## Background
Firms that build welding cells for trailer and farm machinery works need a floor-mounted six-axis arc welding robot arm, complete with wire feeder and torch. It welds steel frames in two shifts, and one arm should reach a whole frame. The cell builder joins it to a drive cabinet and services it on site. The maker builds industrial robots, 300 of this one a year.

## Goals
- Carry 6 kg at the tool flange, torch included, with its centre of gravity up to 100 mm beyond the face and 150 mm off the axis.
- Reach 1884 mm from the base's turning axis to the wrist centre.
- Top speeds for short moves, from base to flange: 222, 295, 300, 260, 780 and 222°/s.
- Return to a taught point within ±0.05 mm.
- Swing at least 260° about the base.
- Keep the three main joints within their travel if the controller fails.
- Keep the torch cable to 1.4 m or less, so that wire feeds steadily.
- Keep joint positions through power cuts and routine service.

## Constraints
- Mass with feeder and torch: 380 kg at most.
- IP63, 0 to 45 °C, with spatter and grinding dust.
- Floor plate: four M20 anchors on a 440 mm square.
- Tool flange: ISO 9409-1-31.5-4-M5.
- Torch: 350 A, with a keyed 48 mm barrel. Its 24 mm cable needs a bend radius of 84 mm when moving.
- No welding current may return through the arm.
- Cabinet: three-phase 380 V, with two 46-pole size 24 plugs to the robot. Shielding gas comes in an 8 mm hose.
- This is a middle-priced product: cost matters, but less than uptime.
- The shop has no gear grinder, and its boring head ends at 100 mm.

## Design

## What 6 kg at 1.9 m asks of the joints

I number the joints J1 to J6 from the floor. J2 stands 200 mm ahead of J1 and 590 mm up, the upper arm is 700 mm, and the wrist centre lies 952 mm ahead of J3 and 250 mm above it. The reach is 200 + 700 + √(952² + 250²) = 1884 mm.

The worst static case is the arm straight and level. I estimate 58 kg for the upper arm, 44 kg for the elbow with feeder, 16 kg for the forearm and 8 kg for the wrist with torch. Counting the full 6 kg on top is on the safe side:

- J2: 9.81 × (58 × 0.35 + 44 × 0.81 + 16 × 1.44 + 8 × 1.7 + 6 × 1.95) ≈ 1,020 N m.
- J3: 9.81 × (44 × 0.11 + 16 × 0.74 + 8 × 1.0 + 6 × 1.25) ≈ 315 N m.
- J5: the load's lever is √(225² + 150²) = 270 mm, so 16 N m, plus about 3 for the wrist itself.

## Where feeder, elbow motor and torch cable go

| Choice | Taken | Alternative | Why it loses |
|---|---|---|---|
| Wire feeder | on the elbow, 1.19 m of cable | on the turret | shoulder to wrist is 1.68 m at full reach, over the 1.4 m allowed |
| J3 drive | motor and reducer at the elbow | at the shoulder, with a parallel link | saves 18 kg × 9.81 × 0.7 m = 124 N m on J2, which J2 can spare; J3's 150° would bring the link within 15° of dead centre, where its lever is a quarter |
| Torch cable | outside, over the forearm | through the wrist | 24 mm doesn't pass J4's 21 mm bore, and J6's motor stands in its way, so both joints would have to grow |

The outside cable has a price: J4 and J6 together may turn only about half a turn each way.

## Six drives

All motors are bought servos with spring brakes and multi-turn encoders. J1 to J3 have cycloidal reducers, J4 to J6 strain-wave units.

| Axis | Needs | Motor torque × ratio | Joint rating | Speed at motor peak |
|---|---|---|---|---|
| J1 | about 160 kg m² of arm and load to accelerate | 9.55 × 102.9 = 983 N m | 700, peak 2,000 N m | 262°/s |
| J2 | 1,020 N m | 14.3 × 101 = 1,444 | 1,225 | 297 |
| J3 | 315 | 9.55 × 81 = 774 | 412 | 333 |
| J4 | 19 | 1.27 × 75 = 95 | 55 | 520 |
| J5 | 19 | 0.64 × 50 = 32 | 22 | 780 |
| J6 | 9 | 0.32 × 80 = 26 | 16 | 488 |

J1's peak torque gives 2,000 / 160 = 12 rad/s², so full speed takes 0.3 to 0.4 s once turret and motor are counted too. J2's brake holds 20 × 101 = 2,020 N m, twice what the arm's weight asks.

## J1: a joint with its cables through the middle

Power trunk (24 mm), signal trunk (18 mm) and gas hose (8 mm) rise through a fixed steel tube of 62 mm bore. The reducer is therefore hollow and the motor stands beside it, driving an 84-tooth centre gear by a 30-tooth pinion, module 2, on 114 mm centres.

With no gear grinder, the flanks stay as hobbed and hardened. Each gear is cut 0.1 mm thin, so the pair has 0.2 mm of backlash. When J1 reverses, that is 0.2 / 84 / 36.75 × 1884 = 0.12 mm at full reach.

The reducer's own bearing is J1's only bearing. Its lasting moment rating is 2,450 N m and its momentary one 4,900. J2's peak torque alone is 3,060 N m, so the controller limits J2's acceleration and speed at long reach, to keep the moment within 2,450 N m in every programmed move. With the arm straight and level, weight brings 1,020 + 9.81 × 132 × 0.2 = 1,280 N m. At 295°/s, or 5.15 rad/s, the arm's outward pull 0.46 m above the bearing would add 104 × 5.15² × 0.46 = 1,270.

## Stops for when the controller fails

Stops stand 2° past the software limits, with polyurethane buffers. Lugs on the turret meet a steel block on the base: 2,000 / 0.256 = 7.8 kN. Lugs on the upper arm run in open rebates at J2 and J3, where buffers can be seen and changed. Peak torque plus weight gives (3,060 + 1,020) / 0.134 = 30 kN at J2 and 13 kN at J3.

## Castings, and what each piece is made of

At 300 a year, sand patterns pay and die-casting tools for pieces of this size don't. Sand casting asks for about 1.5° of draft, 3 mm of stock on machined faces, and cores that can be held. The upper arm is ductile iron: aluminium with the same walls would bend more than twice as far, and J2 can carry the weight. Beyond J3 the housings are aluminium, because their mass loads both J2 and J3.

Reducer pilots above 100 mm are milled in a circle and gauged to H7. At J2 and J3 the pilot is cut in one set-up with the motor's spigot opposite, and at J5 with the wrist bearing's seat.

| Pieces | Material | Process |
|---|---|---|
| Base | cast iron | sand cast, milled |
| Turret, upper arm | ductile iron | sand cast, milled |
| Elbow housing, forearm, wrist body; side, rear and forearm covers | aluminium A356 | sand cast, milled or drilled |
| Centre gear, pinion | 16MnCr5 | turned, hobbed, case hardened; bearing seat and bore ground |
| Cable tube, J4 shaft, trunnion, tool flange | steel C45 | turned, drilled; bearing seats ground |
| Stop block | steel C45 | milled |
| Collar, wrist nose | aluminium 6061-T6 | turned, drilled |
| Connector panel, torch bracket, clamp and cap | aluminium 6061-T6 | milled |
| Feeder plate, case, sill, angle, door; service plate | aluminium 5052-H32 | laser cut, bent where needed |
| Cable tray, tray lid, battery lid | steel DC01 | laser cut, tray bent |
| Motor and port plates, harness bracket, feeder stay | steel S235 | laser cut, last two bent |
| J4 cable sleeve | steel S235 | drawn tube, turned |
| Gaskets | NBR; foam under the two thin covers | cut from sheet |
| Feeder insulator, window | polycarbonate | cut from sheet |
| Battery board | FR4 | etched, parts placed |

Bought besides the drives: bearings, seals, belts, buffers, sockets, wire drive, torch and its cable.

## Cables and welding current

The trunks end at a plug block on the turret. From there a 30 mm harness loops at J2, climbs inside the hollow upper arm and loops again to the elbow. A clip on a steel bracket takes the loop's pull before the leads enter a sealed gland. J5 and J6 leads run on through J4's bore.

The feeder stands on a 2 mm polycarbonate sheet, with insulating bushes round its four screws, and isn't earthed. The torch cable's pull goes through a 5 mm steel stay to the front two of these screws.

The battery feeds all six encoders while the cabinet is off. The pack is changed with the cabinet on, so no position is lost. Whoever does it stands within the arm's reach, so the arm is released only for a cabinet whose stop locks off with a padlock, with the drives dead, the brakes on and the encoders still fed. The service manual has it locked before the battery lid comes off.

## Assembly and service

1. The J1 reducer goes into the turret on the bench; the turret is lowered and screwed from under the base's deck.
2. Cable tube, J1 motor, J2 drive and upper arm follow.
3. The elbow is built aside with its J3 and J4 drives, then screwed to the arm. The forearm follows with wrist and J5 and J6 drives.
4. Harness and covers go on, then feeder and torch. Both belts are tensioned earlier, on the bench, by sliding the motor plates.

Split port plates, grommets and gland let the harness go in with its plugs on. Every axis has a zero mark for a pin or key.

## Against the brief

The stops and the feeder's dust protection are missed, which holds up the release.

- **6 kg at the stated offset:** met statically; the closest is J5, 19 of 22 N m. The torch with its bracket reaches further out, but at about 3 kg it loads J5 with only some 11 N m.
- **Reach:** met, 1884 mm.
- **Speeds:** met for short moves at motor peak speed, but near full reach J2 must stay below its 295°/s to spare J1's bearing, which would carry 1,280 + 1,270 = 2,550 of 2,450 N m. That stays open: the buyer must be asked whether the slower J2 will do, or J1 needs a reducer with a stronger bearing. J5 has no margin and J2 hardly any.
- **±0.05 mm:** to be tested, approaching from one side. Reversing J1 adds about 0.12 mm at full reach from its gear pair alone, more if the gears' centres lie wide, so each point must be taught with J1 moving the way it will in the program.
- **Base swing:** met, 290°.
- **Stops:** missed; designed for the joints' peak torque only. If the controller fails, J1 can reach its motor's peak of 262°/s. A crash then destroys the buffers: it brings ½ × 160 × 4.57² = 1,670 J, even over their full 20 mm at least 83 kN instead of 7.8. Buffers, lugs and stop block must be resized for the motors' peak speeds and full load at all three joints, then crash-tested; longer buffers may cost some travel, of which J1 has 290 − 260 = 30° to spare. The model below doesn't have this yet.
- **Torch cable length:** met, 1.19 m.
- **Cable bend:** about 110 mm with the wrist pointing down, against 84; to be tested at both ends of the wrist's travel. The spatter sleeve wrinkles there.
- **Positions kept:** met by the battery, if the pack is changed with the cabinet on and before it runs down. How long its 7.2 Ah last isn't shown; the change interval must be worked out from the six encoders' draw.
- **Mass:** met, 340 kg.
- **IP63, 0 to 45 °C:** to be tested, above all the J4 motor's heat in the closed elbow. The feeder misses IP63 as drawn: its door leaves gaps of 1 mm at the ends and 2 mm in the roof, and door, window and the case's open corners need sealing, which the model doesn't have yet.
- **Floor plate, torch, cabinet plugs and gas:** met, with four 22 mm holes on a 440 mm square, a 48 mm clamp with a key pin for the 350 A torch, two 46-pole size 24 sockets and a coupling for the 8 mm hose.
- **Tool flange:** met for recess, pin, threads and outer diameter in nominal size; the standard's H7 for recess and pin hole and h8 for the outer diameter must still be added to the tolerances. The lip seal runs on 70 mm, and with a flat face that wide, against the standard's 40, tools could centre only in the recess. So the face has a raised step, 40 mm across and 3 mm high, which clears the screw heads (25 − 3.25 = 21.75 mm from the axis). The torch bracket seats on this step alone, where the torch's 11 N m ask 11 / 0.02 = 550 N of its four M5 screws together.
- **No current through the arm:** to be tested. The feeder is insulated; the torch is bought with an insulated barrel, as its clamp is metal.
- **Two shifts, uptime:** not shown. The drives' mean torque over a welding cycle, and the life of reducers, belts and moving cables, must be worked out before release.
- **Cost:** not costed; castings, drives and assembly must first be priced at 300 a year.

The first forearm and upper arm castings should be sectioned, at the forearm's near rim and at the root of the J2 lug's rib, where feeding is poorest.

design.py (build123d, millimetres) builds the pieces and their assembly, and ends with product, the parts list, where each made piece names the folder of its shop programs. Its other words: bodies: what moves as one, the first standing still; joins: how the copies of a body hold; joints: a tree, each at 0 in the pose drawn; couples: gears, screws, belts and cables; cables: drawn only; order: each copy with the way it comes from, and how far; show: about six seconds of the product at work; stands: false if it is held, hung or bolted down; mounted: what a wall, door or bench holds; yearly: how many are made in a year; spec: the ratings, loads, sizes and flows of such a product; drives: what moves each axis; tools: tool points with their payload; tolerances: datums, sizes and fits that matter, by piece. Part 1 of 5:

FILE: design.py
"""Six-axis arc welding robot: 6 kg payload, 1884 mm reach, with wire feeder and torch."""

import functools
import math
import re
from typing import NamedTuple

from build123d import *


# ---------------------------------------------------------------- places and holes

UP, DOWN, FRONT, REAR, FAR, NEAR = (0, 0, 1), (0, 0, -1), (1, 0, 0), (-1, 0, 0), (0, 1, 0), (0, -1, 0)
ABOVE = (Align.CENTER, Align.CENTER, Align.MIN)
BELOW = (Align.CENTER, Align.CENTER, Align.MAX)


def on(way, x=0, y=0, z=0):
    """A place whose own z axis points along way, out of a face."""
    return Location(Plane((x, y, z), x_dir=FAR if way[0] else FRONT, z_dir=way))


def polar(radius, angle):
    return radius * math.cos(math.radians(angle)), radius * math.sin(math.radians(angle))


def ring(at, radius, count, start=0):
    return [at * Pos(*polar(radius, start + 360 * k / count)) for k in range(count)]


def spots(at, points):
    return [at * Pos(u, v) for u, v in points]


def corners(at, length, width):
    return spots(at, [(u * length / 2, v * width / 2) for u in (-1, 1) for v in (-1, 1)])


def lifted(places, height):
    return [at * Pos(0, 0, height) for at in places]


def flipped(places, depth):
    """The same holes, seen from the face that lies depth behind."""
    return [at * Pos(0, 0, -depth) * Rot(180, 0, 0) for at in places]


class Holes(NamedTuple):
    at: list
    d: float
    depth: float
    kind: str = "drill"  # drill, tap, ream, spotface, bore, or seat: a bore that fits, with a lead-in
    pitch: float = 0  # of a fine thread


class Notch(NamedTuple):
    """Half of a joint's zero mark. It runs out along the place's x axis, and at zero a key slides into both halves."""
    at: Location
    inner: float
    outer: float


class Stop(NamedTuple):
    """A lug on the upper arm runs in a rebate of the housing, from a buffer at one end to a buffer at the other."""
    face: Location
    rim: float
    radius: float
    buffer: float  # diameter and length
    stud: int
    first: float  # where the lug's middle stands at the controller's limits
    last: float

    @property
    def depth(self):
        return self.buffer + 2 * STOP_GAP

    def seats(self):
        """Where the buffers stand, in the rebate's own plane."""
        return [Rot(0, 0, angle + side * (STOP_SPARE + STOP_LUG / 2)) * on((0, -side, 0), self.radius, side * self.buffer, -self.buffer / 2 - 1)
                for side, angle in ((-1, self.first), (1, self.last))]

    def threads(self):
        return Holes([self.face * at for at in self.seats()], self.stud, 2 * self.stud, "tap")


# ---------------------------------------------------------------- axes

SHOULDER_X, SHOULDER_Z = 200, 590
UPPER_ARM, ELBOW_RISE, FOREARM, FLANGE = 700, 250, 952, 125
LEAN = 5

ARM = Pos(SHOULDER_X, 0, SHOULDER_Z) * Rot(0, -LEAN, 0)
ELBOW = Pos((ARM * Pos(0, 0, UPPER_ARM)).position)
WRIST = ELBOW * Pos(FOREARM, 0, ELBOW_RISE)

# ---------------------------------------------------------------- shop sizes

DRAFT = 1.5
STOCK = 3  # on the faces of castings that are machined
FIT = 0.04  # comes off a spigot
WIDE_FIT = 0.1  # more play for the stop block and the forearm's spigot, which are milled round their outline
TIGHT = 0.02  # goes on a shaft under a bearing
FLOAT = 0.5  # behind the outer ring of a support bearing: the reducer locates the shaft
LEAD_IN = 0.5
CLEAR = {3: 3.4, 4: 4.5, 5: 5.5, 6: 6.6, 8: 9, 10: 11, 12: 13.5}
HEAD = {3: 5.5, 4: 7, 5: 8.5, 6: 10, 8: 13, 10: 16, 12: 18}
PITCH = {3: 0.5, 4: 0.7, 5: 0.8, 6: 1, 8: 1.25, 10: 1.5, 12: 1.75, 16: 2}
CORD, GLAND_W, GLAND_H = 2, 2.7, 1.6  # O-rings, and the room that squeezes them by a fifth
GASKET_SHEET, GASKET = 1.5, 1.2  # free and squeezed
SPONGE_SHEET = 2  # under thin covers the gasket is soft closed-cell sponge rubber, ASTM D1056 2C1
SHEET, BEND_R = 2, 2
ZERO_W, ZERO_H = 6, 3  # the notches that the axes are zeroed by
STOP_LUG, STOP_SPARE, STOP_GAP, STOP_CORNER = 24, 2, 2, 6.5  # a lug's angle, degrees past the controller's limits, running gap, a rebate's corners
POWER_TRUNK, SIGNAL_TRUNK, GAS_HOSE, HARNESS, COUPLER_D = 24, 18, 8, 30, 20

# ---------------------------------------------------------------- bought drive parts


class Servo(NamedTuple):
    frame: float
    spigot: float
    spigot_h: float
    pcd: float
    screw: int
    flange: float
    stator: float
    brake: float
    cap: float
    shaft: float
    shaft_l: float
    key: float

    @property
    def length(self):
        return self.stator + self.brake + self.cap


class Reducer(NamedTuple):
    """The case's flange seats on z = 0; the output face looks up."""
    od: float
    flange: float
    pilot: float
    depth: float
    out_z: float
    out_d: float
    pcd: float
    count: int
    screw: int
    out_pcd: float
    out_count: int
    out_screw: int
    out_depth: float
    bore: float
    ratio: float


# Servo flanges of the 130, 60 and 40 frames
SERVO_3KW = Servo(130, 110, 5, 145, 8, 14, 160, 35, 45, 22, 50, 6)
SERVO_2KW = SERVO_3KW._replace(stator=127)
SERVO_400W = Servo(60, 50, 3, 70, 5, 7, 72, 28, 22, 14, 30, 5)
SERVO_200W = SERVO_400W._replace(stator=52)
SERVO_100W = Servo(40, 30, 2.5, 46, 4, 5, 52, 26, 20, 8, 25, 3)
SHAFT_COLLAR = 8  # from a servo's flange to the shoulder of its shaft
FLYING_LEAD = on(UP, 0, -25, 38)  # the smallest servo has no socket: its lead leaves along its side
SOCKET_R, SOCKET_DROP = 58, 24  # where the sockets stand on a large servo's cap
POWER_PLUG, ENCODER_PLUG = (32, 45, 28), (23, 37, 24)  # thread, length, and where the lead leaves

RV1 = Reducer(250, 26, 200, 30, 44, 180, 228, 12, 10, 140, 12, 12, 22, 74, 36.75)  # hollow cycloidal 100C
RV2 = Reducer(221, 24, 180, 34, 44, 164, 202, 16, 10, 136, 12, 12, 23, 40, 101)  # cycloidal 125N
RV3 = Reducer(159, 18, 126, 30, 36, 116, 144, 12, 8, 100, 12, 8, 17, 40, 81)  # cycloidal 42N
SW4 = Reducer(147, 11, 115, 32.5, 25, 97, 132, 12, 5, 72, 12, 5, 10, 45, 50)  # hollow strain wave 32
SW5 = Reducer(95, 8, 74, 19, 22, 62, 84, 8, 3, 46, 8, 4, 10, 21, 50)  # strain wave 20
SW6 = Reducer(84, 7, 64, 22, 20, 58, 74, 8, 3, 50, 6, 3, 9, 19, 80)  # strain wave 17
RV1_RING, RV2_RING, RV3_RING = 108, 112, 84  # O-rings in the carriers' faces
SW4_INPUT_D, SW4_INPUT_Z, SW4_INPUT_PCD, SW4_BORE = 54, -39.5, 45, 36

GEAR_BEARING, SHAFT_BEARING, WRIST_BEARING = (80, 100, 10), (35, 47, 7), (60, 78, 10)  # 6816, 6807, 6812
LIP_SEAL = (70, 90, 7)

BELT_PITCH, BELT_W, BELT_BACK, BELT_LAND = 5, 9, 1.2, 0.6  # HTD 5M
PULLEY_L, PULLEY_FACE, PULLEY_RIM = 22, 11, 1.5
SMALL_PULLEY, LARGE_PULLEY, J4_BELT, J5_BELT = 24, 36, 70, 120  # teeth
LARGE_PULLEY_BORE = 34  # the shaft's bearing passes over this seat
DOG_SCREW, DOG_SCREW_L, DOG_D, DOG_L, SET_SCREW_Z = 5, 8, 3.5, 2.5, PULLEY_L - 4  # ISO 4028: two dog points drive the J4 shaft


def pitch_radius(teeth):
    return teeth * BELT_PITCH / math.tau


def belt_centres(first, second, teeth):
    spread, free = pitch_radius(first) - pitch_radius(second), (teeth - (first + second) / 2) * BELT_PITCH
    return (free + math.sqrt(free**2 - 8 * spread**2)) / 4


def case_holes(at, unit):
    return ring(at, unit.pcd / 2, unit.count)


def output_holes(at, unit):
    return ring(at, unit.out_pcd / 2, unit.out_count, 180 / unit.out_count)


def servo_holes(at, servo):
    return ring(at, servo.pcd / 2, 4, 45)


def o_ring_room(at, d):
    return Holes([at], d + 2 * GLAND_W, GLAND_H, "bore")


# ---------------------------------------------------------------- base

FOOT, FOOT_H, PAD, PAD_H, ANCHORS, ANCHOR_H = 510, 28, 156, 4, 440, 34
DRUM_R, DRUM_H, BASE_WALL = 211, 185, 12
DECK_Z, DECK_T, DECK_SEAT_Z, DECK_UNDER_Z = 92, 16, 100, 68
PILOT_H = 3  # how far a reducer's output enters the link that it carries
BOX_X, BOX_W, BOX_H, BOX_FRAME = -382, 260, 160, 16
HATCH_X, HATCH_H, HATCH_L, HATCH_W, LID_SCREW_X = -331, 192, 66, 150, -358
STOP_X, STOP_Z, STOP_TOP, STOP_T, STOP_POST = -261, 163, 231, 30, 40
STOP_L, STOP_FOOT, STOP_SUNK, STOP_SCREWS = 120, 23, 9, 90  # the block's foot stands in a pocket, which takes the blow
BUFFER, BUFFER_R, BUFFER_Z = 20, 256, (199, 220)
J1_LIMIT, J1_ZERO, J1_ZERO_D = 145, polar(192, 70), 8  # at zero a pin drops through the turret into the base
SIDE_PAD_Y, SIDE_PAD_L, SIDE_PAD_H = 217, 120, 100
SUMP_D, SUMP_H, DRAIN_Z, DRAIN_THREAD = 104, 12, 84, 16  # J1's grease leaves under the carrier
DRAIN_RIB = RV1.out_d / 2 - 10, DRUM_R - 5  # from and to
CELLAR_WALL, CELLAR_WALL_T, CELLAR_WINDOW = on(REAR, -210, 0, 44), 20, (100, 40, 19)  # closes the connector box
TRUNK_WAYS = {POWER_TRUNK: -26, SIGNAL_TRUNK: 4, GAS_HOSE: 30}  # across that window
PANEL_T, PANEL_W, PANEL_H, PANEL_Z, PANEL_RECESS = 20, 250, 184, 99, 14
SOCKET_L, SOCKET_W, SOCKET_H, SOCKET_LEVERS, SOCKET_SCREWS, SOCKET_PITCH = 140, 43, 28, 57, (130, 32), 76  # heavy-duty housing 24 B
TUBE_D, TUBE_BORE, TUBE_FLANGE, TUBE_FLANGE_T, TUBE_TOP = 70, 62, 104, 6, 244
BOARD_L, BOARD_W, BOARD_T, BOARD_SCREWS, BOARD_LIFT = 70, 30, 1.6, (62, 22), 10
BOARD_R, BATTERY_PLUG_X, ENCODER_PLUG_X, PLUG_PITCH = 2, -22, 14, 2.5
LID_T = 3

DECK_SEAT, DECK_UNDER = on(UP, z=DECK_SEAT_Z + PILOT_H), on(DOWN, z=DECK_UNDER_Z)
BOX_FACE = on(REAR, BOX_X, 0, PANEL_Z)
PANEL = BOX_FACE * Pos(0, 0, GASKET)
PANEL_SCREWS = [(u * (PANEL_W / 2 - 9), v * (PANEL_H / 2 - 9)) for u in (-1, 0, 1) for v in (-1, 0, 1) if u or v]
HATCH = on(UP, HATCH_X, 0, HATCH_H)
LID_SCREWS = [(u * (LID_SCREW_X - HATCH_X), v * (HATCH_W / 2 + 20)) for u in (1, -1) for v in (-1, 1)]  # thumb screws behind, low heads in front
BASE_EARTH = on(DOWN, HATCH_X, 60, PAD_H)
STOP_SEAT = on(UP, STOP_X, 0, STOP_Z)
STOP_SPOTS = [(0, -STOP_SCREWS / 2), (0, STOP_SCREWS / 2)]
TUBE_SPOTS = ring(Location(), 44, 4, 45)
LIFTING_SEATS, SEAT_SUNK = corners(on(UP, z=FOOT_H), 244, 464), 2  # for eyebolts DIN 580 M12, clear of the ribs
J1_DRAIN = on(FAR, 0, SIDE_PAD_Y, DRAIN_Z)

BASE_HOLES = {
    "eyebolt seats": Holes(LIFTING_SEATS, 32, SEAT_SUNK, "bore"),
    "lifting threads": Holes(lifted(LIFTING_SEATS, -SEAT_SUNK), 12, FOOT_H - PAD_H - SEAT_SUNK, "tap"),
    "drain holes": Holes(ring(on(UP, z=DECK_Z), 150, 4, 45), CLEAR[6], DECK_T),
    "reducer pilot": Holes([DECK_SEAT], RV1.out_d, PILOT_H, "seat"),
    "grease sump": Holes(lifted([DECK_SEAT], -PILOT_H), SUMP_D, SUMP_H, "bore"),
    "grease way": Holes([J1_DRAIN], DRAIN_THREAD - 1.5, SIDE_PAD_Y - SUMP_D / 2 + 9),
    "grease drain": Holes([J1_DRAIN], DRAIN_THREAD, 16, "tap", 1.5),
    "J1 zero": Holes([on(UP, *J1_ZERO, DRUM_H)], J1_ZERO_D, 16, "ream"),
    "pad threads": Holes(spots(on(NEAR, 0, -SIDE_PAD_Y, DRAIN_Z), [(-30, 0), (30, 0)]), 10, 18, "tap"),
    "tube seat": Holes([DECK_UNDER], TUBE_D, DECK_SEAT_Z - DECK_UNDER_Z, "bore"),
    "tube O-ring": o_ring_room(DECK_UNDER, TUBE_D),
    "carrier screws": Holes(output_holes(DECK_UNDER, RV1), CLEAR[12], DECK_SEAT_Z - DECK_UNDER_Z),
    "tube screws": Holes([DECK_UNDER * at for at in TUBE_SPOTS], 5, 14, "tap"),
    "anchor holes": Holes(corners(on(UP, z=ANCHOR_H), ANCHORS, ANCHORS), 22, ANCHOR_H),  # for M20
    "dowel holes": Holes(spots(on(DOWN), [(ANCHORS / 2 + 12, v * 175) for v in (-1, 1)]), 12, 16, "ream"),
    "stop screws": Holes(spots(STOP_SEAT, STOP_SPOTS), 12, 30, "tap"),
    "lid screws": Holes(spots(HATCH, LID_SCREWS), 5, 14, "tap"),
    "earth screw": Holes([BASE_EARTH], 6, BASE_WALL, "tap"),
    "panel screws": Holes(spots(BOX_FACE, PANEL_SCREWS), 5, 14, "tap"),
}

PANEL_FLOOR = on(UP, z=PANEL_T - PANEL_RECESS)
SOCKETS = spots(PANEL_FLOOR, [(-24, SOCKET_PITCH / 2), (-24, -SOCKET_PITCH / 2)])  # power below, signals above
GAS_INLET, EARTH_STUD = spots(PANEL_FLOOR, [(78, 48), (78, 16)])
BOARD_SEAT = on(DOWN, 72, -30, 0) * Rot(0, 0, 90)
PANEL_HOLES = {
    "screw heads": Holes(spots(on(UP, z=PANEL_T), PANEL_SCREWS), 10, 6, "spotface"),
    "screw holes": Holes(spots(on(UP, z=PANEL_T), PANEL_SCREWS), CLEAR[5], PANEL_T),
    "socket screws": Holes([at for socket in SOCKETS for at in corners(socket, *SOCKET_SCREWS)], 4, PANEL_T - PANEL_RECESS, "tap"),
    "gas inlet": Holes([GAS_INLET], 16, PANEL_T - PANEL_RECESS, "tap", 1.5),
    "earth stud": Holes([EARTH_STUD], 6, PANEL_T - PANEL_RECESS, "tap"),
    "board standoffs": Holes(flipped(corners(BOARD_SEAT, *BOARD_SCREWS), PANEL_T - PANEL_RECESS), 3, PANEL_T - PANEL_RECESS, "tap"),
}
PANEL_POCKET, SOCKET_WINDOW = (206, 146, 9), (113, 35, 5)

STOP_HOLES = {
    "screw heads": Holes(spots(on(UP, z=STOP_FOOT), STOP_SPOTS), 20, 12, "spotface"),
    "screw holes": Holes(spots(on(UP, z=STOP_FOOT), STOP_SPOTS), CLEAR[12], STOP_FOOT),
    "buffer threads": Holes([on(NEAR, -BUFFER_R - STOP_X, -STOP_POST / 2, z - STOP_Z) for z in BUFFER_Z], 6, STOP_POST, "tap"),
}

# ---------------------------------------------------------------- turret

DISC_R, DISC_Z, DISC_TOP, DISC_T = 243, 188, 234, 15
LUG_R, LUG_W, LUG_RAMP = 268, 16, 44
HUB_R, GEAR_ROOM_R, GEAR_ROOM = 129, 106, (176, 217)
MOTOR_PAD_Z = 240
MODULE, PINION_TEETH, GEAR_TEETH, BACKLASH = 2, 30, 84, 0.1  # backlash comes off each gear; the flanks stay as hobbed, where a gear grinder would finish them
GEAR_Z, GEAR_W, PINION_Z, PINION_W, GEAR_PILOT, GEAR_SCREW_R = 193, 20, 189, 26, 84, 56
J1_MOTOR_ANGLE = 105
J1_MOTOR_XY = polar(MODULE * (PINION_TEETH + GEAR_TEETH) / 2, J1_MOTOR_ANGLE)
COLUMN_NEAR, COLUMN_FAR, COLUMN_WALL = -62, 22, 12
COLUMN = [(52, 225, 0), (199, 225, 0), (333, 525, 0), (200, 600, 0), (92, 560, 0), (14, 398, 30), (52, 300, 60)]
COLUMN_WINDOWS, WINDOW_R = [on(FAR, 128, 0, 285), on(FAR, 140, 0, 385)], 26
COLUMN_SCREWS = [(74, 455), (186, 382), (184, 256)]
COLUMN_RIB, COLUMN_RIB_L, COLUMN_BOSS = on(NEAR, 236, COLUMN_NEAR + 3, 372) * Rot(0, 0, 62), 224, (210, 386)
JOINT_FACE, ARM_FACE = -80, -82  # the housings' faces and the upper arm's
OUTPUT_Y = ARM_FACE - PILOT_H
J2_BOSS_R, J2_MOTOR_Y = 150, 30
J2_ZERO, J3_ZERO = -55, 120  # where the notches lie, from the front upward
J2_RANGE = (-60 + LEAN, 90 + LEAN)  # forward is plus
J3_RANGE = (-90 - LEAN, 60 - LEAN)  # down is plus
LEDGE_Y, LEDGE_SCREWS = -172, [(-115, 250), (50, 250)]
TRAY = [(-150, -168), (-150, 168), (-231, 168), (-329, 70), (-329, -70), (-231, -168)]
TRAY_H, TRAY_POSTS = 137, [(-168, -140), (-168, 140), (-215, -72), (-215, 72)]
TONGUE_POST = (-30, -55)  # under the end of the lid
TRAY_SCREWS = spots(Pos(*TRAY[4], DISC_TOP) * Rot(0, 0, -45) * on(NEAR, y=-SHEET - BEND_R), [(18, 16), (18, TRAY_H - 24)])
TRAY_PLUGS_X, JUNCTION, JUNCTION_PLUG_L, GROMMET_D, CLINCH_D = -288, (60, 132, 124), 40, 16, 5.4
JUNCTION_WAYS = {  # y, z and the plug's diameter
    "power": (-42, 332, 44), "signals": (0, 340, 30), "gas": (-18, 292, 14), "harness": (40, 312, 48), "gas tap": (-44, 262, 14),
    "J1 power": (52, 256, 24), "J1 encoder": (30, 350, 16), "J2 power": (24, 254, 24), "J2 encoder": (2, 272, 16)}
LID_GROMMETS = [(J1_MOTOR_XY[0] - SOCKET_R - POWER_PLUG[2], J1_MOTOR_XY[1]), (J1_MOTOR_XY[0], J1_MOTOR_XY[1] - SOCKET_R - ENCODER_PLUG[2])]
SIDE_COVER = [(-148, 235, 4), (104, 235, 4), (104, 258, 6), (166, 282, 64), (166, 408, 72), (-72, 408, 14), (-100, 377, 8), (-148, 377, 10)]
SIDE_PANEL, SIDE_PANEL_H = [(-130, 268, 8), (122, 268, 54), (122, 388, 54), (-62, 388, 10), (-90, 358, 8), (-130, 358, 8)], 3
SIDE_COVER_Y, SIDE_COVER_WALL, GAS_TAP = -64, 5, (0, 336)

J1_SEAT = on(DOWN, z=DECK_SEAT_Z + RV1.out_z)
J1_MOTOR_SEAT = on(UP, *J1_MOTOR_XY, MOTOR_PAD_Z)
J2_FACE = on(NEAR, SHOULDER_X, JOINT_FACE, SHOULDER_Z)
J2_SEAT = on(NEAR, SHOULDER_X, OUTPUT_Y + RV2.out_z, SHOULDER_Z)
J2_MOTOR_SEAT = on(FAR, SHOULDER_X, J2_MOTOR_Y, SHOULDER_Z)
GEAR_BEARING_SEAT = on(DOWN, z=GEAR_ROOM[1])
TUBE_SEAL_SEAT = GEAR_BEARING_SEAT * Pos(0, 0, -GEAR_BEARING[2] - 1)
GREASE_THREAD = 10  # DIN 908 M10 x 1
PLUG_SEAT_D, PLUG_SUNK = 16, 2  # where the casting isn't faced, a plug's sealing ring lies on a spot face, DIN 3852
J1_GREASE = spots(on(UP, z=DISC_TOP), [(-85, -30), (-20, -88)])
J2_STOP = Stop(J2_FACE, J2_BOSS_R, 134, 30, 10, 90 + LEAN - J2_RANGE[1], 90 + LEAN - J2_RANGE[0])
TURRET_NOTCH = Notch(J2_FACE * Rot(0, 0, J2_ZERO), 120, J2_BOSS_R)

TURRET_HOLES = {
    "J1 pilot": Holes([J1_SEAT], RV1.pilot, RV1.depth + 3, "bore"),
    "J1 O-ring": o_ring_room(J1_SEAT, RV1.pilot),
    "gear bearing": Holes([GEAR_BEARING_SEAT], GEAR_BEARING[1], GEAR_BEARING[2] + FLOAT, "seat"),
    "bearing relief": Holes(lifted([GEAR_BEARING_SEAT], -GEAR_BEARING[2]), 93, 1, "bore"),
    "J1 case screws": Holes(case_holes(J1_SEAT, RV1), 10, 24, "tap"),
    "tube seal": Holes([TUBE_SEAL_SEAT], LIP_SEAL[1], LIP_SEAL[2], "seat"),
    "tube passage": Holes(lifted([TUBE_SEAL_SEAT], -LIP_SEAL[2]), 76, MOTOR_PAD_Z - TUBE_SEAL_SEAT.position.Z - LIP_SEAL[2], "bore"),
    "J1 motor spigot": Holes([J1_MOTOR_SEAT], SERVO_2KW.spigot, 7, "bore"),
    "J1 motor O-ring": o_ring_room(J1_MOTOR_SEAT, SERVO_2KW.spigot),
    "J1 motor screws": Holes(servo_holes(J1_MOTOR_SEAT, SERVO_2KW), 8, 18, "tap"),
    "J1 plug seats": Holes(J1_GREASE, PLUG_SEAT_D, PLUG_SUNK, "bore"),
    "J1 grease": Holes(lifted(J1_GREASE, -PLUG_SUNK), GREASE_THREAD, DISC_TOP - PLUG_SUNK - GEAR_ROOM[1], "tap", 1),
    "tray posts": Holes(spots(on(UP, z=DISC_TOP), TRAY_POSTS), 6, DISC_T, "tap"),
    "tongue post": Holes(spots(on(UP, z=DISC_TOP), [TONGUE_POST]), 6, 12, "tap"),
    "lifting threads": Holes(spots(on(UP, z=DISC_TOP), [(-20, -214), (195, -100), (130, 170), (-20, 214)]), 10, DISC_T, "tap"),  # clear of tray, cover and ribs
    "J1 zero": Holes([on(DOWN, *J1_ZERO, DISC_Z)], J1_ZERO_D, DISC_TOP - DISC_Z, "ream"),
    "buffer threads": J2_STOP.threads(),
    "cover screws": Holes(spots(on(NEAR, y=LEDGE_Y), LEDGE_SCREWS), 5, 16, "tap"),
    "J2 flange room": Holes([J2_FACE], RV2.od + 3, J2_SEAT.position.Y - JOINT_FACE, "bore"),
    "J2 pilot": Holes([J2_SEAT], RV2.pilot, RV2.depth + 3, "bore"),
    "J2 O-ring": o_ring_room(J2_SEAT, RV2.pilot),
    "J2 case screws": Holes(case_holes(J2_SEAT, RV2), 10, 24, "tap"),
    "J2 motor spigot": Holes([J2_MOTOR_SEAT], SERVO_3KW.spigot, 22, "bore"),
    "J2 motor O-ring": o_ring_room(J2_MOTOR_SEAT, SERVO_3KW.spigot),
    "J2 motor screws": Holes(servo_holes(J2_MOTOR_SEAT, SERVO_3KW), 8, 16, "tap"),
    "J2 grease": Holes(ring(J2_MOTOR_SEAT, 78, 2, 90), GREASE_THREAD, 20, "tap", 1),
    "harness clip": Holes(spots(J2_MOTOR_SEAT, [(-62, -108)]), 6, 12, "tap"),
    "column holes": Holes(spots(on(NEAR, y=COLUMN_NEAR), COLUMN_SCREWS), 6.8, COLUMN_FAR - COLUMN_NEAR),
    "column screws": Holes(spots(on(NEAR, y=COLUMN_NEAR), COLUMN_SCREWS), 8, COLUMN_WALL, "tap"),
}

# ---------------------------------------------------------------- upper arm: z runs from J2 to J3

ARM_ROOT_R, ARM_TOP_R, ARM_WALL = 138, 110, 7.5
ARM_FLANK = [(150, 120, 0.6), (260, 103, 1), (400, 95, 1), (540, 98, 0.7)]  # along, half width, share of the waist's rounding
ARM_BACK, ARM_PARTING, ARM_OUT = -86, -104, -182  # depths
ARM_ROUND_END, ARM_ROUND_WAIST = 7, 32
RECESS_R, RECESS_RISE, RECESS_Y, POCKET_DEPTH = 99, 24, -160, 8
CRESCENT_R, CRESCENT_DROP, CRESCENT_Y, CAP_R = 127, 120, -168, 97
CAP_WALL = 9  # the cap at J3 is cored from inside
ROOT_POCKETS, TOP_POCKETS, ROOT_HEAD_Y, TOP_HEAD_Y = (52, 85), (39, 63), -135, -151
PORT_Z, PORT_L, PORT_W, PORT_SCREWS, PORT_PLATE, PORT_T = (250, 480), 76, 52, (68, 76), (86, 96, 10), 5  # the harness goes in and out here
PORT_GROMMET = 38

ARM_ROOT, ARM_TOP = on(FAR, y=ARM_FACE), on(FAR, 0, ARM_FACE, UPPER_ARM)
PORTS = [on(FAR, 0, ARM_FACE, z) for z in PORT_Z]
ARM_NOTCHES = Notch(ARM_ROOT * Rot(0, 0, LEAN - J2_ZERO), 120, ARM_ROOT_R), Notch(ARM_TOP * Rot(0, 0, LEAN - J3_ZERO), 92, ARM_TOP_R)
ARM_HOLES = {
    "J2 pilot": Holes([ARM_ROOT], RV2.out_d, PILOT_H, "seat"),
    "J3 pilot": Holes([ARM_TOP], RV3.out_d, PILOT_H, "seat"),
    "J2 screws": Holes(output_holes(ARM_ROOT, RV2), CLEAR[12], ARM_FACE - ROOT_HEAD_Y),
    "J3 screws": Holes(output_holes(ARM_TOP, RV3), CLEAR[8], ARM_FACE - TOP_HEAD_Y),
    "J2 screw heads": Holes(output_holes(on(NEAR, y=RECESS_Y), RV2), 20, ROOT_HEAD_Y - RECESS_Y, "spotface"),
    "J3 screw heads": Holes(output_holes(on(NEAR, 0, ARM_OUT, UPPER_ARM), RV3), 15, TOP_HEAD_Y - ARM_OUT, "spotface"),
    "port screws": Holes([at for port in PORTS for at in corners(port, *PORT_SCREWS)], 5, ARM_FACE - ARM_BACK + ARM_WALL, "tap"),
    "recess screws": Holes(spots(on(NEAR, y=RECESS_Y), [polar(96, 30), polar(99, 50), polar(102, 70), polar(102, 110)])
                           + spots(on(NEAR, 0, CRESCENT_Y, UPPER_ARM), [polar(107, angle) for angle in (-40, -67, -113)]), 6, ARM_WALL, "tap"),
    "bleed screws": Holes([on(NEAR, y=RECESS_Y - 6), on(NEAR, 0, ARM_OUT, UPPER_ARM)], 6, 10, "tap"),
}

# ---------------------------------------------------------------- elbow: the origin is on J3

BARREL_R, BARREL_REAR, BARREL_FRONT, ELBOW_WALL, BULKHEAD, J4_RING = 87, -4, 238, 8, 16, 24
BULGE_R, BULGE_END = 68, 110  # round the J4 motor
J4_CENTRES = belt_centres(LARGE_PULLEY, SMALL_PULLEY, J4_BELT)
J3_BOSS_R, J3_MOTOR_Y, J3_PAD_T, WEB_NEAR, WEB_FAR = 118, 25, 12, -60, 21
WEB_SCREWS = [(-54, 136), (112, 74)]
WEB = [(-80, 0, 0), (104, 0, 0), (124, 46, 60), (230, 163, 20), (230, 226, 12), (2, 226, 12), (2, 158, 6), (-80, 158, 12)]
J3_LUG_X, J3_LUG_Z, J3_LUG_H, J3_LUG_NEAR, J3_LUG_FAR, J3_GREASE_Y = 140, 11, 41, 34, 14, -10
SERVICE = [(58, 122, 60), (198, 122, 62), (198, 299, 15), (58, 299, 42)]
SERVICE_Y, SERVICE_RIM, SERVICE_T = -104, 13, 4
SERVICE_RIM_H = 17  # behind the rim and its screw bosses the neck is cored to the wall
SERVICE_SCREWS = [(66, 200), (128, 130), (190, 200), (187, 288), (100, 291)]
USER_SOCKET, GAS_OUTLET, CABLE_OUTLET, OUTLET_SIZE = (152, 264), (104, 222), (138, 168), (50, 36, 17)
ELBOW_PLUGS, PLUG_BLOCK, PLUG_BLOCK_SCREWS, BLOCK_PLUG_L = on(NEAR, 128, -30, 215), (90, 30, 3), 30, 32  # behind the service plate
PLUG_BLOCK_T, PLUG_RIB_T = 28, 9  # a rib under each of the block's screws
PLUG_RIB = [(13, 166, 0), (45, 168, 0), (45, 180, 0), (-16, 225, 4), (-30, 225, 0), (-30, 205, 4)]
HARNESS_GLAND, INSERT_PITCH = 50, 11.5  # the gland's insert has a bore for each lead: one in the middle and six round it
GLAND_LEADS = {  # diameter, place in the harness's sleeve, place in the insert
    "J6": (8, (8.5, -2), polar(INSERT_PITCH, -30)), "J5": (8, (3.5, -8.5), polar(INSERT_PITCH, -90)), "J4": (8, (-4.5, -8.5), polar(INSERT_PITCH, -150)),
    "feeder": (8, (-9.5, -2), polar(INSERT_PITCH, 150)), "gas valve": (6, (3, 3), polar(INSERT_PITCH, 90)), "user": (6, (9.5, 5.5), polar(INSERT_PITCH, 30)),
    "gas outlet": (6, (-1.5, -1.5), (0, 0))}
OUTLET_HOSE = GLAND_LEADS["gas outlet"][0]  # the gas outlet's inner end grips this hose
HOLDER_T, HOLDER_W, HOLDER_FOOT, HOLDER_H = 5, 40, 46, 132  # a steel bracket beside the gland holds the harness's clip
HOLDER_SPOTS, HOLDER_CLIP, BRAID_STUB = [(-32, -11), (-32, 11)], (10, 120), 15  # the harness's sleeve ends just behind the clip
FEEDER_PAD_Z, FEEDER_PAD_W, FEEDER_PLATE_T = 340, 104, 8
FEEDER_SCREWS, FEEDER_LEADS, LEAD_HOLE = [(x, y) for x in (30, 165) for y in (-40, 40)], (66, -28), 20
REAR_COVER_H, REAR_BOSS_R, REAR_BOSS_H, REAR_COVER_WALL = 70, 50, 17, 5
REAR_SCREWS = [polar(BARREL_R - 11, 135), polar(BARREL_R - 11, 225), (45, 68), (45, -68), (J4_CENTRES + BULGE_R - 11, 0)]
MOTOR_WINDOW, PLATE_SIZE, PLATE_T, PLATE_SCREWS, PLATE_SLIDE = (88, 66, 9), (76, 96, 8), 6, (50, 82), 5
COLLAR_D, COLLAR_L, COLLAR_BORE, COLLAR_WEB, COLLAR_SCREW_R = 171, 72, 124, 12, 77
FORE_SPIGOT = COLLAR_BORE - FIT - WIDE_FIT
SLEEVE_D, SLEEVE_SEAT_D, SLEEVE_PRESS, SLEEVE_BORE, SHAFT_BORE, SHAFT_FLANGE = 26, 25, 0.05, 21, 29, 8
CIRCLIP_T, CIRCLIP_GROOVE, CIRCLIP_SLOT = 1.2, 23.9, 1.3  # DIN 471 25 x 1.2
SLEEVE_GROOVES = -CIRCLIP_SLOT, COLLAR_WEB  # on both sides of the collar's web

J3_FACE, J3_SEAT, J3_MOTOR_SEAT = on(NEAR, y=JOINT_FACE), on(NEAR, y=OUTPUT_Y + RV3.out_z), on(FAR, y=J3_MOTOR_Y)
J4_SEAT, J4_REAR = on(FRONT, BARREL_FRONT, 0, ELBOW_RISE), on(REAR, BARREL_REAR, 0, ELBOW_RISE)
J4_PLATE = J4_REAR * Pos(J4_CENTRES, 0)
J3_GREASE = [on(FRONT, J3_LUG_X, J3_GREASE_Y, J3_LUG_Z)]
ELBOW_DRAINS, DRAIN_SUNK = spots(J4_REAR, [polar(44, side * angle) for angle in (60, 150) for side in (-1, 1)]), 6  # the fixture's bolts pass here too
SERVICE_FACE, FEEDER_PAD = on(NEAR, y=SERVICE_Y), on(UP, z=FEEDER_PAD_Z)
GATE_PAD, GATE_PAD_R = on(FAR, BULGE_END / 2, round(J4_CENTRES + BULGE_R + 1), ELBOW_RISE), 14  # the sprue is cut off here
HARNESS_ENTRY, HOLDER_SEAT = on(FAR, 128, WEB_FAR, 128), on(FAR, 90, WEB_FAR, 140)
J3_STOP = Stop(J3_FACE, J3_BOSS_R, 101, 25, 8, LEAN - 90 + J3_RANGE[0], LEAN - 90 + J3_RANGE[1])
ARM_LUGS = (ARM_ROOT * Rot(0, 0, -90), J2_STOP), (ARM_TOP * Rot(0, 0, 90), J3_STOP)
ELBOW_NOTCHES = Notch(J3_FACE * Rot(0, 0, J3_ZERO), 92, J3_BOSS_R), Notch(J4_SEAT, 78, BARREL_R + 2)
COLLAR_NOTCH = Notch(on(DOWN, z=2), 78, COLLAR_D / 2)

ELBOW_HOLES = {
    "J3 flange room": Holes([J3_FACE], RV3.od + 3, J3_SEAT.position.Y - JOINT_FACE, "bore"),
    "J3 pilot": Holes([J3_SEAT], RV3.pilot, RV3.depth + 3, "bore"),
    "J3 O-ring": o_ring_room(J3_SEAT, RV3.pilot),
    "J3 case screws": Holes(case_holes(J3_SEAT, RV3), 8, 23, "tap"),
    "service screws": Holes(spots(SERVICE_FACE, SERVICE_SCREWS), 4, 11, "tap"),
    "J3 motor spigot": Holes([J3_MOTOR_SEAT], SERVO_2KW.spigot, J3_PAD_T, "bore"),
    "J3 motor O-ring": o_ring_room(J3_MOTOR_SEAT, SERVO_2KW.spigot),
    "J3 motor screws": Holes(servo_holes(J3_MOTOR_SEAT, SERVO_2KW), 8, 22, "tap"),
    "buffer threads": J3_STOP.threads(),
    "harness gland": Holes([HARNESS_ENTRY], HARNESS_GLAND + 0.5, ELBOW_WALL, "bore"),
    "harness bracket screws": Holes(spots(HOLDER_SEAT, HOLDER_SPOTS), 5, ELBOW_WALL, "tap"),
    "plug block screws": Holes(spots(ELBOW_PLUGS, [(u * PLUG_BLOCK_SCREWS / 2, 0) for u in (-1, 1)]), 4, 11, "tap"),
    "J3 plug seat": Holes(J3_GREASE, PLUG_SEAT_D, PLUG_SUNK, "spotface"),
    "J3 grease": Holes(lifted(J3_GREASE, -PLUG_SUNK), GREASE_THREAD, 14, "tap", 1),
    "J3 grease way": Holes(J3_GREASE, 8, 92),
    "J4 pilot": Holes([J4_SEAT], SW4.pilot, J4_RING, "seat"),
    "J4 case screws": Holes(case_holes(J4_SEAT, SW4), 5, 14, "tap"),
    "shaft bearing": Holes([J4_REAR], SHAFT_BEARING[1], SHAFT_BEARING[2] + FLOAT, "seat"),
    "shaft passage": Holes([J4_REAR], 43, BULKHEAD, "bore"),
    "wrist leads": Holes(spots(J4_REAR, [(-54, 0)]), 24, BULKHEAD),
    "plate screws": Holes(corners(J4_PLATE, *PLATE_SCREWS), 5, 13, "tap"),
    "cover screws": Holes(spots(J4_REAR, REAR_SCREWS), 5, 13, "tap"),
    "web screws": Holes(spots(on(NEAR, y=WEB_NEAR), WEB_SCREWS), 6, WEB_FAR - WEB_NEAR, "tap"),
    "drain holes": Holes(lifted(ELBOW_DRAINS, -DRAIN_SUNK), CLEAR[6], BULKHEAD - DRAIN_SUNK),
    "feeder screws": Holes(spots(FEEDER_PAD, FEEDER_SCREWS), 8, 28, "tap"),
    "feeder leads": Holes(spots(FEEDER_PAD, [FEEDER_LEADS]), LEAD_HOLE, 30),
}
HOLDER_HOLES = {
    "screw holes": Holes(spots(on(UP, z=HOLDER_T), HOLDER_SPOTS), CLEAR[5], HOLDER_T),
    "clip screw": Holes(spots(on(FRONT) * Rot(0, 0, 180), [(HOLDER_CLIP[0], -HOLDER_CLIP[1])]), 6, HOLDER_T, "tap"),
}
REAR_COVER_HOLES = {
    "screw holes": Holes(spots(on(UP, z=50 - GASKET), REAR_SCREWS), CLEAR[5], 50 - GASKET),
    "screw heads": Holes(spots(on(UP, z=REAR_COVER_H), REAR_SCREWS), 10, REAR_COVER_H + GASKET - 50, "spotface"),
}

# ---------------------------------------------------------------- forearm and wrist: the origin is the wrist centre

FORE_ROOT = BARREL_FRONT + COLLAR_L - FOREARM
FORE_FLANGE, FORE_WALL, CHEEK_DRAFT = 13, 7, 1.2
FORE_TUBE = [(FORE_ROOT + 10, 68, 68), (-570, 66, 66), (-510, 65, 65), (-450, 70, 63), (-390, 86, 61)]  # x, half width, half height
RIB_W, RIB_ROOT_R, RIB_END_R, RIB_END = 30, 78, 73, -460
COVER_REAR, COVER_REAR_R, COVER_NECK, COVER_FRONT_R = -381, 64, 60, 66
CHEEK_OUT, CHEEK_FLOOR, CHEEK_IN, CHEEK_BOSS, CHEEK_BOSS_R, FORK_END = 92, 74, 66, 46, 56, -112
COVER_H, COVER_WALL, COVER_RIM, COVER_EDGE = 20, 4, 10, 9
COVER_SCREWS = [(COVER_REAR - COVER_REAR_R + 7.5, 0), (COVER_FRONT_R - 7.5, 0), *[(x, v * z) for x, z in ((-345, 56), (-175, 54), (-62, 53)) for v in (-1, 1)]]
J5_CENTRES = belt_centres(SMALL_PULLEY, SMALL_PULLEY, J5_BELT)
J5_PLATE_Y, J5_OUTPUT_Y, WRIST_BEARING_Y = 76, 42, -49
WRIST_R, WRIST_W, WRIST_HUB, WRIST_WALL, NECK_W = 63, 41, 44, 8, 112
BROW_R, BROW_X = 52, 25  # the wrist's bulge, ahead of the covers
NOSE_D, NOSE_TOP, NOSE_SPLIT, NOSE_END, NOSE_SPIGOT, NOSE_SCREW_R = 118, -61, -74, -120, 70, 52
J6_MOTOR_Z, TOOL_T, TOOL_SKIRT = -62, 10, 4
TOOL_PCD, TOOL_RECESS, TOOL_PIN, TOOL_STEP, TOOL_STEP_H = 31.5, 20, 5, 40, 3  # ISO 9409-1-31.5-4-M5; the raised step has its outer diameter
TOOL_CAP = (13, 4.5)  # closes the way to the J6 reducer
TRUNNION_PILOT, TRUNNION_BORE, TRUNNION_L = 30, 24, 19
J5_ZERO, J5_ZERO_D, J6_ZERO = polar(60, 42), 5, -60  # with the near cover off, a pin goes through the cheek into the wrist; J6 has notches
COVER_BOSSES = [*COVER_SCREWS, J5_ZERO]
FORE_PIN, NOSE_PIN, PIN_SUNK, PIN_OUT = 6, 5, 10, 6  # these clock forearm and nose on their spigots
LOOP_R, LOOP_CLIP, COUPLER_L = 42, (-150, -6), 80  # the J6 lead coils under the near cover
FIXTURE_X = -410, -135  # the casting is bolted down here to be bored

FORE_FACE = on(REAR, FORE_ROOT)
CHEEKS = on(NEAR, y=-CHEEK_OUT), on(FAR, y=CHEEK_OUT)
J5_UNIT = on(NEAR, y=J5_OUTPUT_Y + SW5.out_z)
J5_SEAT = on(FAR, y=J5_OUTPUT_Y + SW5.out_z - SW5.flange)
J5_PLATE = on(FAR, -J5_CENTRES, J5_PLATE_Y)
WRIST_BEARING_SEAT = on(NEAR, y=WRIST_BEARING_Y - WRIST_BEARING[2])
TRUNNION_SEAT, NOSE_SEAT = on(NEAR, y=-WRIST_HUB), on(DOWN, z=NOSE_SPLIT)
TRUNNION_SPOTS = ring(Location(), SW5.out_pcd / 2, 4)
J6_SEAT, TOOL_FACE = on(DOWN, z=TOOL_T + SW6.out_z - FLANGE), on(DOWN, z=-FLANGE)
NOSE_NOTCH = Notch(on(UP, z=NOSE_SPLIT - NOSE_END) * Rot(0, 0, J6_ZERO), 48, NOSE_D / 2)
TOOL_NOTCH = Notch(on(UP, z=-TOOL_STEP_H) * Rot(0, 0, J6_ZERO), 30.5, LIP_SEAL[0] / 2)
FORE_SLOT, WRIST_SLOT = (FORE_FACE * Pos(COLLAR_SCREW_R, 0), FORE_PIN), (NOSE_SEAT * Pos(NOSE_SCREW_R, 0), NOSE_PIN)

FOREARM_HOLES = {
    "flange screw heads": Holes(ring(on(FRONT, FORE_ROOT + FORE_FLANGE + 6), COLLAR_SCREW_R + 18, 8, 22.5), 50, 6, "spotface"),  # scallops of a side cutter
    "flange screws": Holes(ring(FORE_FACE, COLLAR_SCREW_R, 8, 22.5), CLEAR[6], FORE_FLANGE),
    "J5 flange room": Holes([CHEEKS[1]], SW5.od + 3, CHEEK_OUT - J5_SEAT.position.Y, "bore"),
    "J5 pilot": Holes([J5_SEAT], SW5.pilot, J5_SEAT.position.Y - CHEEK_BOSS, "seat"),
    "J5 case screws": Holes(case_holes(J5_SEAT, SW5), 3, J5_SEAT.position.Y - CHEEK_BOSS, "tap"),
    "plate screws": Holes(corners(J5_PLATE, *PLATE_SCREWS), 5, J5_PLATE_Y - CHEEK_IN, "tap"),
    "far cover screws": Holes(spots(CHEEKS[1], COVER_SCREWS), 4, 13, "tap"),
    "trunnion room": Holes([CHEEKS[0]], SW5.od + 3, CHEEK_OUT + WRIST_BEARING_SEAT.position.Y, "bore"),
    "wrist bearing": Holes([WRIST_BEARING_SEAT], WRIST_BEARING[1], WRIST_BEARING[2] + FLOAT, "seat"),
    "trunnion passage": Holes([WRIST_BEARING_SEAT], SW5.pilot + 1, -WRIST_BEARING_SEAT.position.Y - CHEEK_BOSS, "bore"),
    "near cover screws": Holes(spots(CHEEKS[0], COVER_SCREWS), 4, 13, "tap"),
    "J5 zero": Holes(spots(CHEEKS[0], [J5_ZERO]), J5_ZERO_D, CHEEK_OUT - CHEEK_IN, "ream"),
    "lead clip": Holes(spots(on(NEAR, y=-CHEEK_FLOOR), [LOOP_CLIP]), 5, CHEEK_FLOOR - CHEEK_IN, "tap"),
    "fixture holes": Holes([at * Pos(x, v, CHEEK_FLOOR - CHEEK_OUT) for at in CHEEKS for x in FIXTURE_X for v in (-30, 30)], CLEAR[6], CHEEK_FLOOR - CHEEK_IN),
}
COVER_HOLES = {
    "screw holes": Holes(spots(on(UP, z=COVER_H), COVER_SCREWS), CLEAR[4], COVER_H),
    "screw heads": Holes(spots(on(UP, z=COVER_H), COVER_SCREWS), 8, 10, "spotface"),
}
WRIST_HOLES = {
    "J5 pilot": Holes([on(FAR, y=WRIST_HUB)], SW5.out_d, WRIST_HUB - J5_OUTPUT_Y, "seat"),
    "J5 screws": Holes(output_holes(on(FAR, y=WRIST_HUB), SW5), CLEAR[4], 12),
    "trunnion pilot": Holes([TRUNNION_SEAT], TRUNNION_PILOT, 12, "seat"),
    "key ways and screw heads": Holes(output_holes(TRUNNION_SEAT, SW5), 8, WRIST_HUB + J5_OUTPUT_Y - 8, "spotface"),
    "trunnion screws": Holes([TRUNNION_SEAT * at for at in TRUNNION_SPOTS], 4, 11, "tap"),
    "J5 zero": Holes(spots(on(NEAR, y=-WRIST_W), [J5_ZERO]), J5_ZERO_D, 5, "ream"),
    "nose pilot": Holes([NOSE_SEAT], NOSE_SPIGOT, J6_MOTOR_Z - NOSE_SPLIT + 1, "seat"),
    "nose screws": Holes(ring(NOSE_SEAT, NOSE_SCREW_R, 4, 45), 5, 11.5, "tap"),
}

# ---------------------------------------------------------------- turned pieces: from z, then (diameter, to z) outside and inside


class Turned(NamedTuple):
    start: float
    outside: list
    inside: list


GEAR_OD, PINION_OD = MODULE * (GEAR_TEETH + 2), MODULE * (PINION_TEETH + 2)
GEAR_L = GEAR_ROOM[1] + GEAR_BEARING[2] - GEAR_Z
PINION_L = MOTOR_PAD_Z - SHAFT_COLLAR - PINION_Z
TUBE_L = TUBE_TOP - DECK_UNDER_Z
SHAFT_L = BARREL_FRONT + SW4_INPUT_Z - BARREL_REAR
NOSE_L = NOSE_SPLIT - NOSE_END
SLEEVE_L, SLEEVE_STUB = BARREL_FRONT - BARREL_REAR + SW4.out_z + SHAFT_COLLAR + PULLEY_L + 4, COLLAR_WEB + 6

CABLE_TUBE = Turned(-TUBE_FLANGE_T, [(TUBE_FLANGE, 0), (TUBE_D - FIT, TUBE_L)], [(TUBE_BORE, TUBE_L)])
CENTRE_GEAR = Turned(0, [(GEAR_OD, GEAR_W), (86, GEAR_L - GEAR_BEARING[2]), (GEAR_BEARING[0] + TIGHT, GEAR_L)], [(GEAR_PILOT, 4), (RV1.bore, GEAR_L)])
PINION = Turned(0, [(PINION_OD, PINION_W), (38, PINION_L)], [(SERVO_2KW.shaft, PINION_L)])
J4_SHAFT = Turned(-2, [(60, SHAFT_FLANGE), (37.5, SHAFT_L - SHAFT_BEARING[2]), (SHAFT_BEARING[0] + TIGHT, SHAFT_L + SHAFT_COLLAR),
                       (LARGE_PULLEY_BORE - FIT, SHAFT_L + SHAFT_COLLAR + PULLEY_L)],
                  [(SW4_INPUT_D, 0), (SHAFT_BORE, SHAFT_L + SHAFT_COLLAR + PULLEY_L)])
COLLAR = Turned(2, [(COLLAR_D, COLLAR_L)], [(SW4.od + 4, SW4.out_z - PILOT_H), (SW4.out_d, SW4.out_z), (SLEEVE_SEAT_D, SW4.out_z + COLLAR_WEB), (COLLAR_BORE, COLLAR_L)])
CABLE_SLEEVE = Turned(-SLEEVE_L, [(SLEEVE_D, -4), (SLEEVE_SEAT_D + SLEEVE_PRESS, SLEEVE_STUB)], [(SLEEVE_BORE, SLEEVE_STUB)])
TRUNNION = Turned(-4, [(TRUNNION_PILOT - FIT, 0), (WRIST_BEARING[0] + TIGHT, TRUNNION_L - 4), (66, TRUNNION_L)], [(TRUNNION_BORE, TRUNNION_L)])
NOSE_SEAT_Z = NOSE_SPLIT - J6_SEAT.position.Z
NOSE = Turned(NOSE_SPLIT - J6_MOTOR_Z, [(NOSE_SPIGOT - FIT, 0), (NOSE_D, NOSE_L)],
              [(SERVO_100W.spigot, NOSE_SEAT_Z - SW6.depth - 1), (SW6.pilot, NOSE_SEAT_Z), (SW6.od + 2, NOSE_L - LIP_SEAL[2]), (LIP_SEAL[1], NOSE_L)])
TOOL_FLANGE = Turned(-TOOL_T - TOOL_SKIRT, [(LIP_SEAL[0], -TOOL_STEP_H), (TOOL_STEP, 0)], [(SW6.out_d, -TOOL_T), (TOOL_CAP[0], -5), (TOOL_RECESS, 0)])

TUBE_HOLES = {"screw holes": Holes([on(DOWN, z=-TUBE_FLANGE_T) * at for at in TUBE_SPOTS], CLEAR[5], TUBE_FLANGE_T)}
GEAR_HOLES = {
    "screw heads": Holes(ring(on(UP, z=GEAR_W), GEAR_SCREW_R, 6), 11, 7, "spotface"),
    "screw holes": Holes(ring(on(UP, z=GEAR_W), GEAR_SCREW_R, 6), CLEAR[6], GEAR_W),
}
DOG_SEATS = [Rot(0, 0, angle) * on(FRONT, LARGE_PULLEY_BORE / 2, 0, SET_SCREW_Z) for angle in (0, 90)]
SHAFT_HOLES = {
    "screw holes": Holes(ring(on(DOWN), SW4_INPUT_PCD / 2, 6), CLEAR[4], SHAFT_FLANGE),
    "dog holes": Holes([Pos(0, 0, SHAFT_L + SHAFT_COLLAR) * at for at in DOG_SEATS], DOG_D, (LARGE_PULLEY_BORE - SHAFT_BORE) / 2 + 0.3),
}
COLLAR_HOLES = {
    "output screws": Holes(output_holes(on(UP, z=SW4.out_z + COLLAR_WEB), SW4), CLEAR[5], COLLAR_WEB),
    "forearm screws": Holes(ring(on(UP, z=COLLAR_L), COLLAR_SCREW_R, 8, 22.5), 6, 16, "tap"),
    "pin hole": Holes([on(UP, COLLAR_SCREW_R, 0, COLLAR_L)], FORE_PIN, PIN_SUNK, "ream"),
}
TRUNNION_HOLES = {
    "screw heads": Holes([on(UP, z=TRUNNION_L) * at for at in TRUNNION_SPOTS], 8, 4, "spotface"),
    "screw holes": Holes([on(UP, z=TRUNNION_L) * at for at in TRUNNION_SPOTS], CLEAR[4], TRUNNION_L),
}
NOSE_HOLES = {
    "screw heads": Holes(ring(on(UP, z=NOSE_L), NOSE_SCREW_R, 4, 45), 9.5, 9, "spotface"),
    "screw holes": Holes(ring(on(UP, z=NOSE_L), NOSE_SCREW_R, 4, 45), CLEAR[5], NOSE_L),
    "J6 case screws": Holes(case_holes(on(UP, z=NOSE_SEAT_Z), SW6), 3, 8, "tap"),
    "motor screws": Holes(servo_holes(on(DOWN, z=NOSE.start), SERVO_100W), 4, NOSE.inside[0][1] - NOSE.start, "tap"),
    "pin hole": Holes([on(DOWN, NOSE_SCREW_R)], NOSE_PIN, PIN_SUNK, "ream"),
}
TOOL_HOLES = {
    "screw heads": Holes(output_holes(on(UP), SW6), 6.5, TOOL_STEP_H + 3, "spotface"),
    "screw holes": Holes(output_holes(on(UP), SW6), CLEAR[3], TOOL_T),
    "tool threads": Holes(ring(on(UP), TOOL_PCD / 2, 4, 45), 5, TOOL_T, "tap"),
    "pin hole": Holes(ring(on(UP), TOOL_PCD / 2, 1), TOOL_PIN, TOOL_T, "ream"),
}

# ---------------------------------------------------------------- torch: z = 0 is the tool flange's face

TORCH_X, TORCH_D, TORCH_TOP, NECK_TOP, NECK_D, NECK_BEND_Z, NECK_BEND, NOZZLE_D, NOZZLE_L = 217, 48, -95, -270, 27, -380, 32, 22, 134
TORCH_SLEEVE_D = 64
TORCH_CABLE_D = 24  # coaxial, for 350 A: wire liner, gas tube, 50 mm2 of copper and two sensor cores in one jacket
BRACKET_W, BRACKET_T, BRACKET_PAD_R, BRACKET_SPIGOT = 44, 22, 36, 4
CLAMP_TOP, CLAMP_H, CLAMP_X, CLAMP_W, CLAMP_GAP, CLAMP_CAP, CLAMP_SCREWS = -172, 52, 131, 78, 1, 29, (62, 30)
BRACKET_FOOT_X, CLAMP_BACK, PIN_SLOT_DEPTH = 180, 187, 8
BRACKET = [(-BRACKET_PAD_R, 0, 0), (-BRACKET_PAD_R, -BRACKET_T, 0), (120, -BRACKET_T, 7), (122, -95, 100), (140, CLAMP_TOP + 8, 40), (CLAMP_X + 2, CLAMP_TOP - CLAMP_H, 3),
           (BRACKET_FOOT_X, CLAMP_TOP - CLAMP_H, 3), (BRACKET_FOOT_X, CLAMP_TOP - 2, 3), (164, CLAMP_TOP - 2, 7), (144, -92, 100), (143, 0, 10)]
BRACKET_FLUTE, FLUTE_H = on(NEAR, 146, -BRACKET_W / 2, -147) * Rot(0, 0, 104), 1.5
BRACKET_SLOT = on(UP, TOOL_PCD / 2), TOOL_PIN
LAP_SCREWS = [(146, -208), (170, -196)]
LAP_PINS, LAP_PIN, TORCH_KEY = [(148, -182), (171, -215)], 6, 5  # two dowels locate the clamp, and a pin in its seat keys the torch
CLAMP_MID = CLAMP_TOP - CLAMP_H / 2
BRACKET_HOLES = {
    "screw heads": Holes(ring(on(DOWN, z=-BRACKET_T), TOOL_PCD / 2, 4, 45), 10, 6, "spotface"),
    "screw holes": Holes(ring(on(UP), TOOL_PCD / 2, 4, 45), CLEAR[5], BRACKET_T),
    "clamp screws": Holes(spots(on(NEAR, y=-BRACKET_W / 2), LAP_SCREWS), 6, 18, "tap"),
    "dowel holes": Holes(spots(on(NEAR, y=-BRACKET_W / 2), LAP_PINS), LAP_PIN, PIN_SUNK, "ream"),
}
CLAMP_HOLES = {
    "lap screw heads": Holes(spots(on(NEAR, y=-CLAMP_W / 2), LAP_SCREWS), 11, 7, "spotface"),
    "lap screw holes": Holes(spots(on(NEAR, y=-CLAMP_W / 2), LAP_SCREWS), CLEAR[6], (CLAMP_W - BRACKET_W) / 2),
    "dowel holes": Holes([on(FAR, x, -BRACKET_W / 2, z) for x, z in LAP_PINS], LAP_PIN, PIN_SUNK + 1, "ream"),
    "key pin": Holes([on(FRONT, TORCH_X - TORCH_D / 2 + 0.5, 0, CLAMP_MID)], TORCH_KEY, TORCH_X - TORCH_D / 2 + 0.5 - CLAMP_BACK, "ream"),
    "cap screws": Holes(corners(on(FRONT, TORCH_X - CLAMP_GAP, 0, CLAMP_MID), *CLAMP_SCREWS), 5, 14, "tap"),
}
CAP_HOLES = {
    "screw heads": Holes(corners(on(FRONT, TORCH_X + CLAMP_CAP, 0, CLAMP_MID), *CLAMP_SCREWS), 10, CLAMP_CAP - 19, "spotface"),
    "screw holes": Holes(corners(on(FRONT, TORCH_X + CLAMP_CAP, 0, CLAMP_MID), *CLAMP_SCREWS), CLEAR[5], CLAMP_CAP),
}

# ---------------------------------------------------------------- wire feeder, in the elbow's coordinates

FEEDER_REAR, FEEDER_FRONT, FEEDER_H = -93, 237, 215
FEEDER_W = 200
INSULATOR_T, BUSH_D, BUSH_FLANGE, BUSH_WASHER, ACCESS_D = 2, 12, 2, 1.6, 16  # the feeder stands insulated from the arm; a driver reaches its screws through the roof
FEEDER_Z = FEEDER_PAD_Z + INSULATOR_T + FEEDER_PLATE_T
FEEDER_TOP, WIRE_Z = FEEDER_Z + FEEDER_H, 455
HINGE_X, HINGE_Y, HINGE_W, HINGE_PIN_H, HINGE_LEAF, HINGE_SCREW = (-56, 194), -52, 27, 11, 5, 24
WINDOW_AT, WINDOW_SIZE, PANE_T, PANE_SCREWS = (77, 450), (187, 130, 6), 2, [(-121, 42), (121, 42)]
LATCH_X, LATCH_Z, LATCH_PLATE, LATCH_D, LATCH_LIP = (-50, 202), 406, (34, 56), 20, 24
DRIVE_FEET = corners(on(FAR, 85, FEEDER_W / 2, WIRE_Z), 150, 110)
VALVE_FEET = spots(on(FAR, 195, FEEDER_W / 2, 392), [(-10, 0), (10, 0)])
EURO_D, INLET_D, WELD_SOCKET, WELD_SOCKET_D = 30, 12, (200, 515), 24  # Euro torch connector, wire inlet and welding current socket
PLUG_L = 132


class Pan(NamedTuple):
    """A bent sheet: its flat base lies on z = 0 of at. Each flange stands on the edge that starts at a corner, and is a run of legs with a square bend before each."""
    at: Location
    base: list
    flanges: dict
    ears: dict  # how far a flange's first leg is wider than its bend, to close the corner
    relief: float = 0  # how far the bends stop short of the corners
    sheet: float = SHEET
    radius: float = BEND_R

    @property
    def knee(self):
        return self.sheet + self.radius


KNEE = SHEET + BEND_R
CABLE_TRAY = Pan(on(UP, z=DISC_TOP), TRAY, {k: [TRAY_H - KNEE] for k in range(1, 6)}, {k: 2.5 for k in range(1, 6)}, 2)
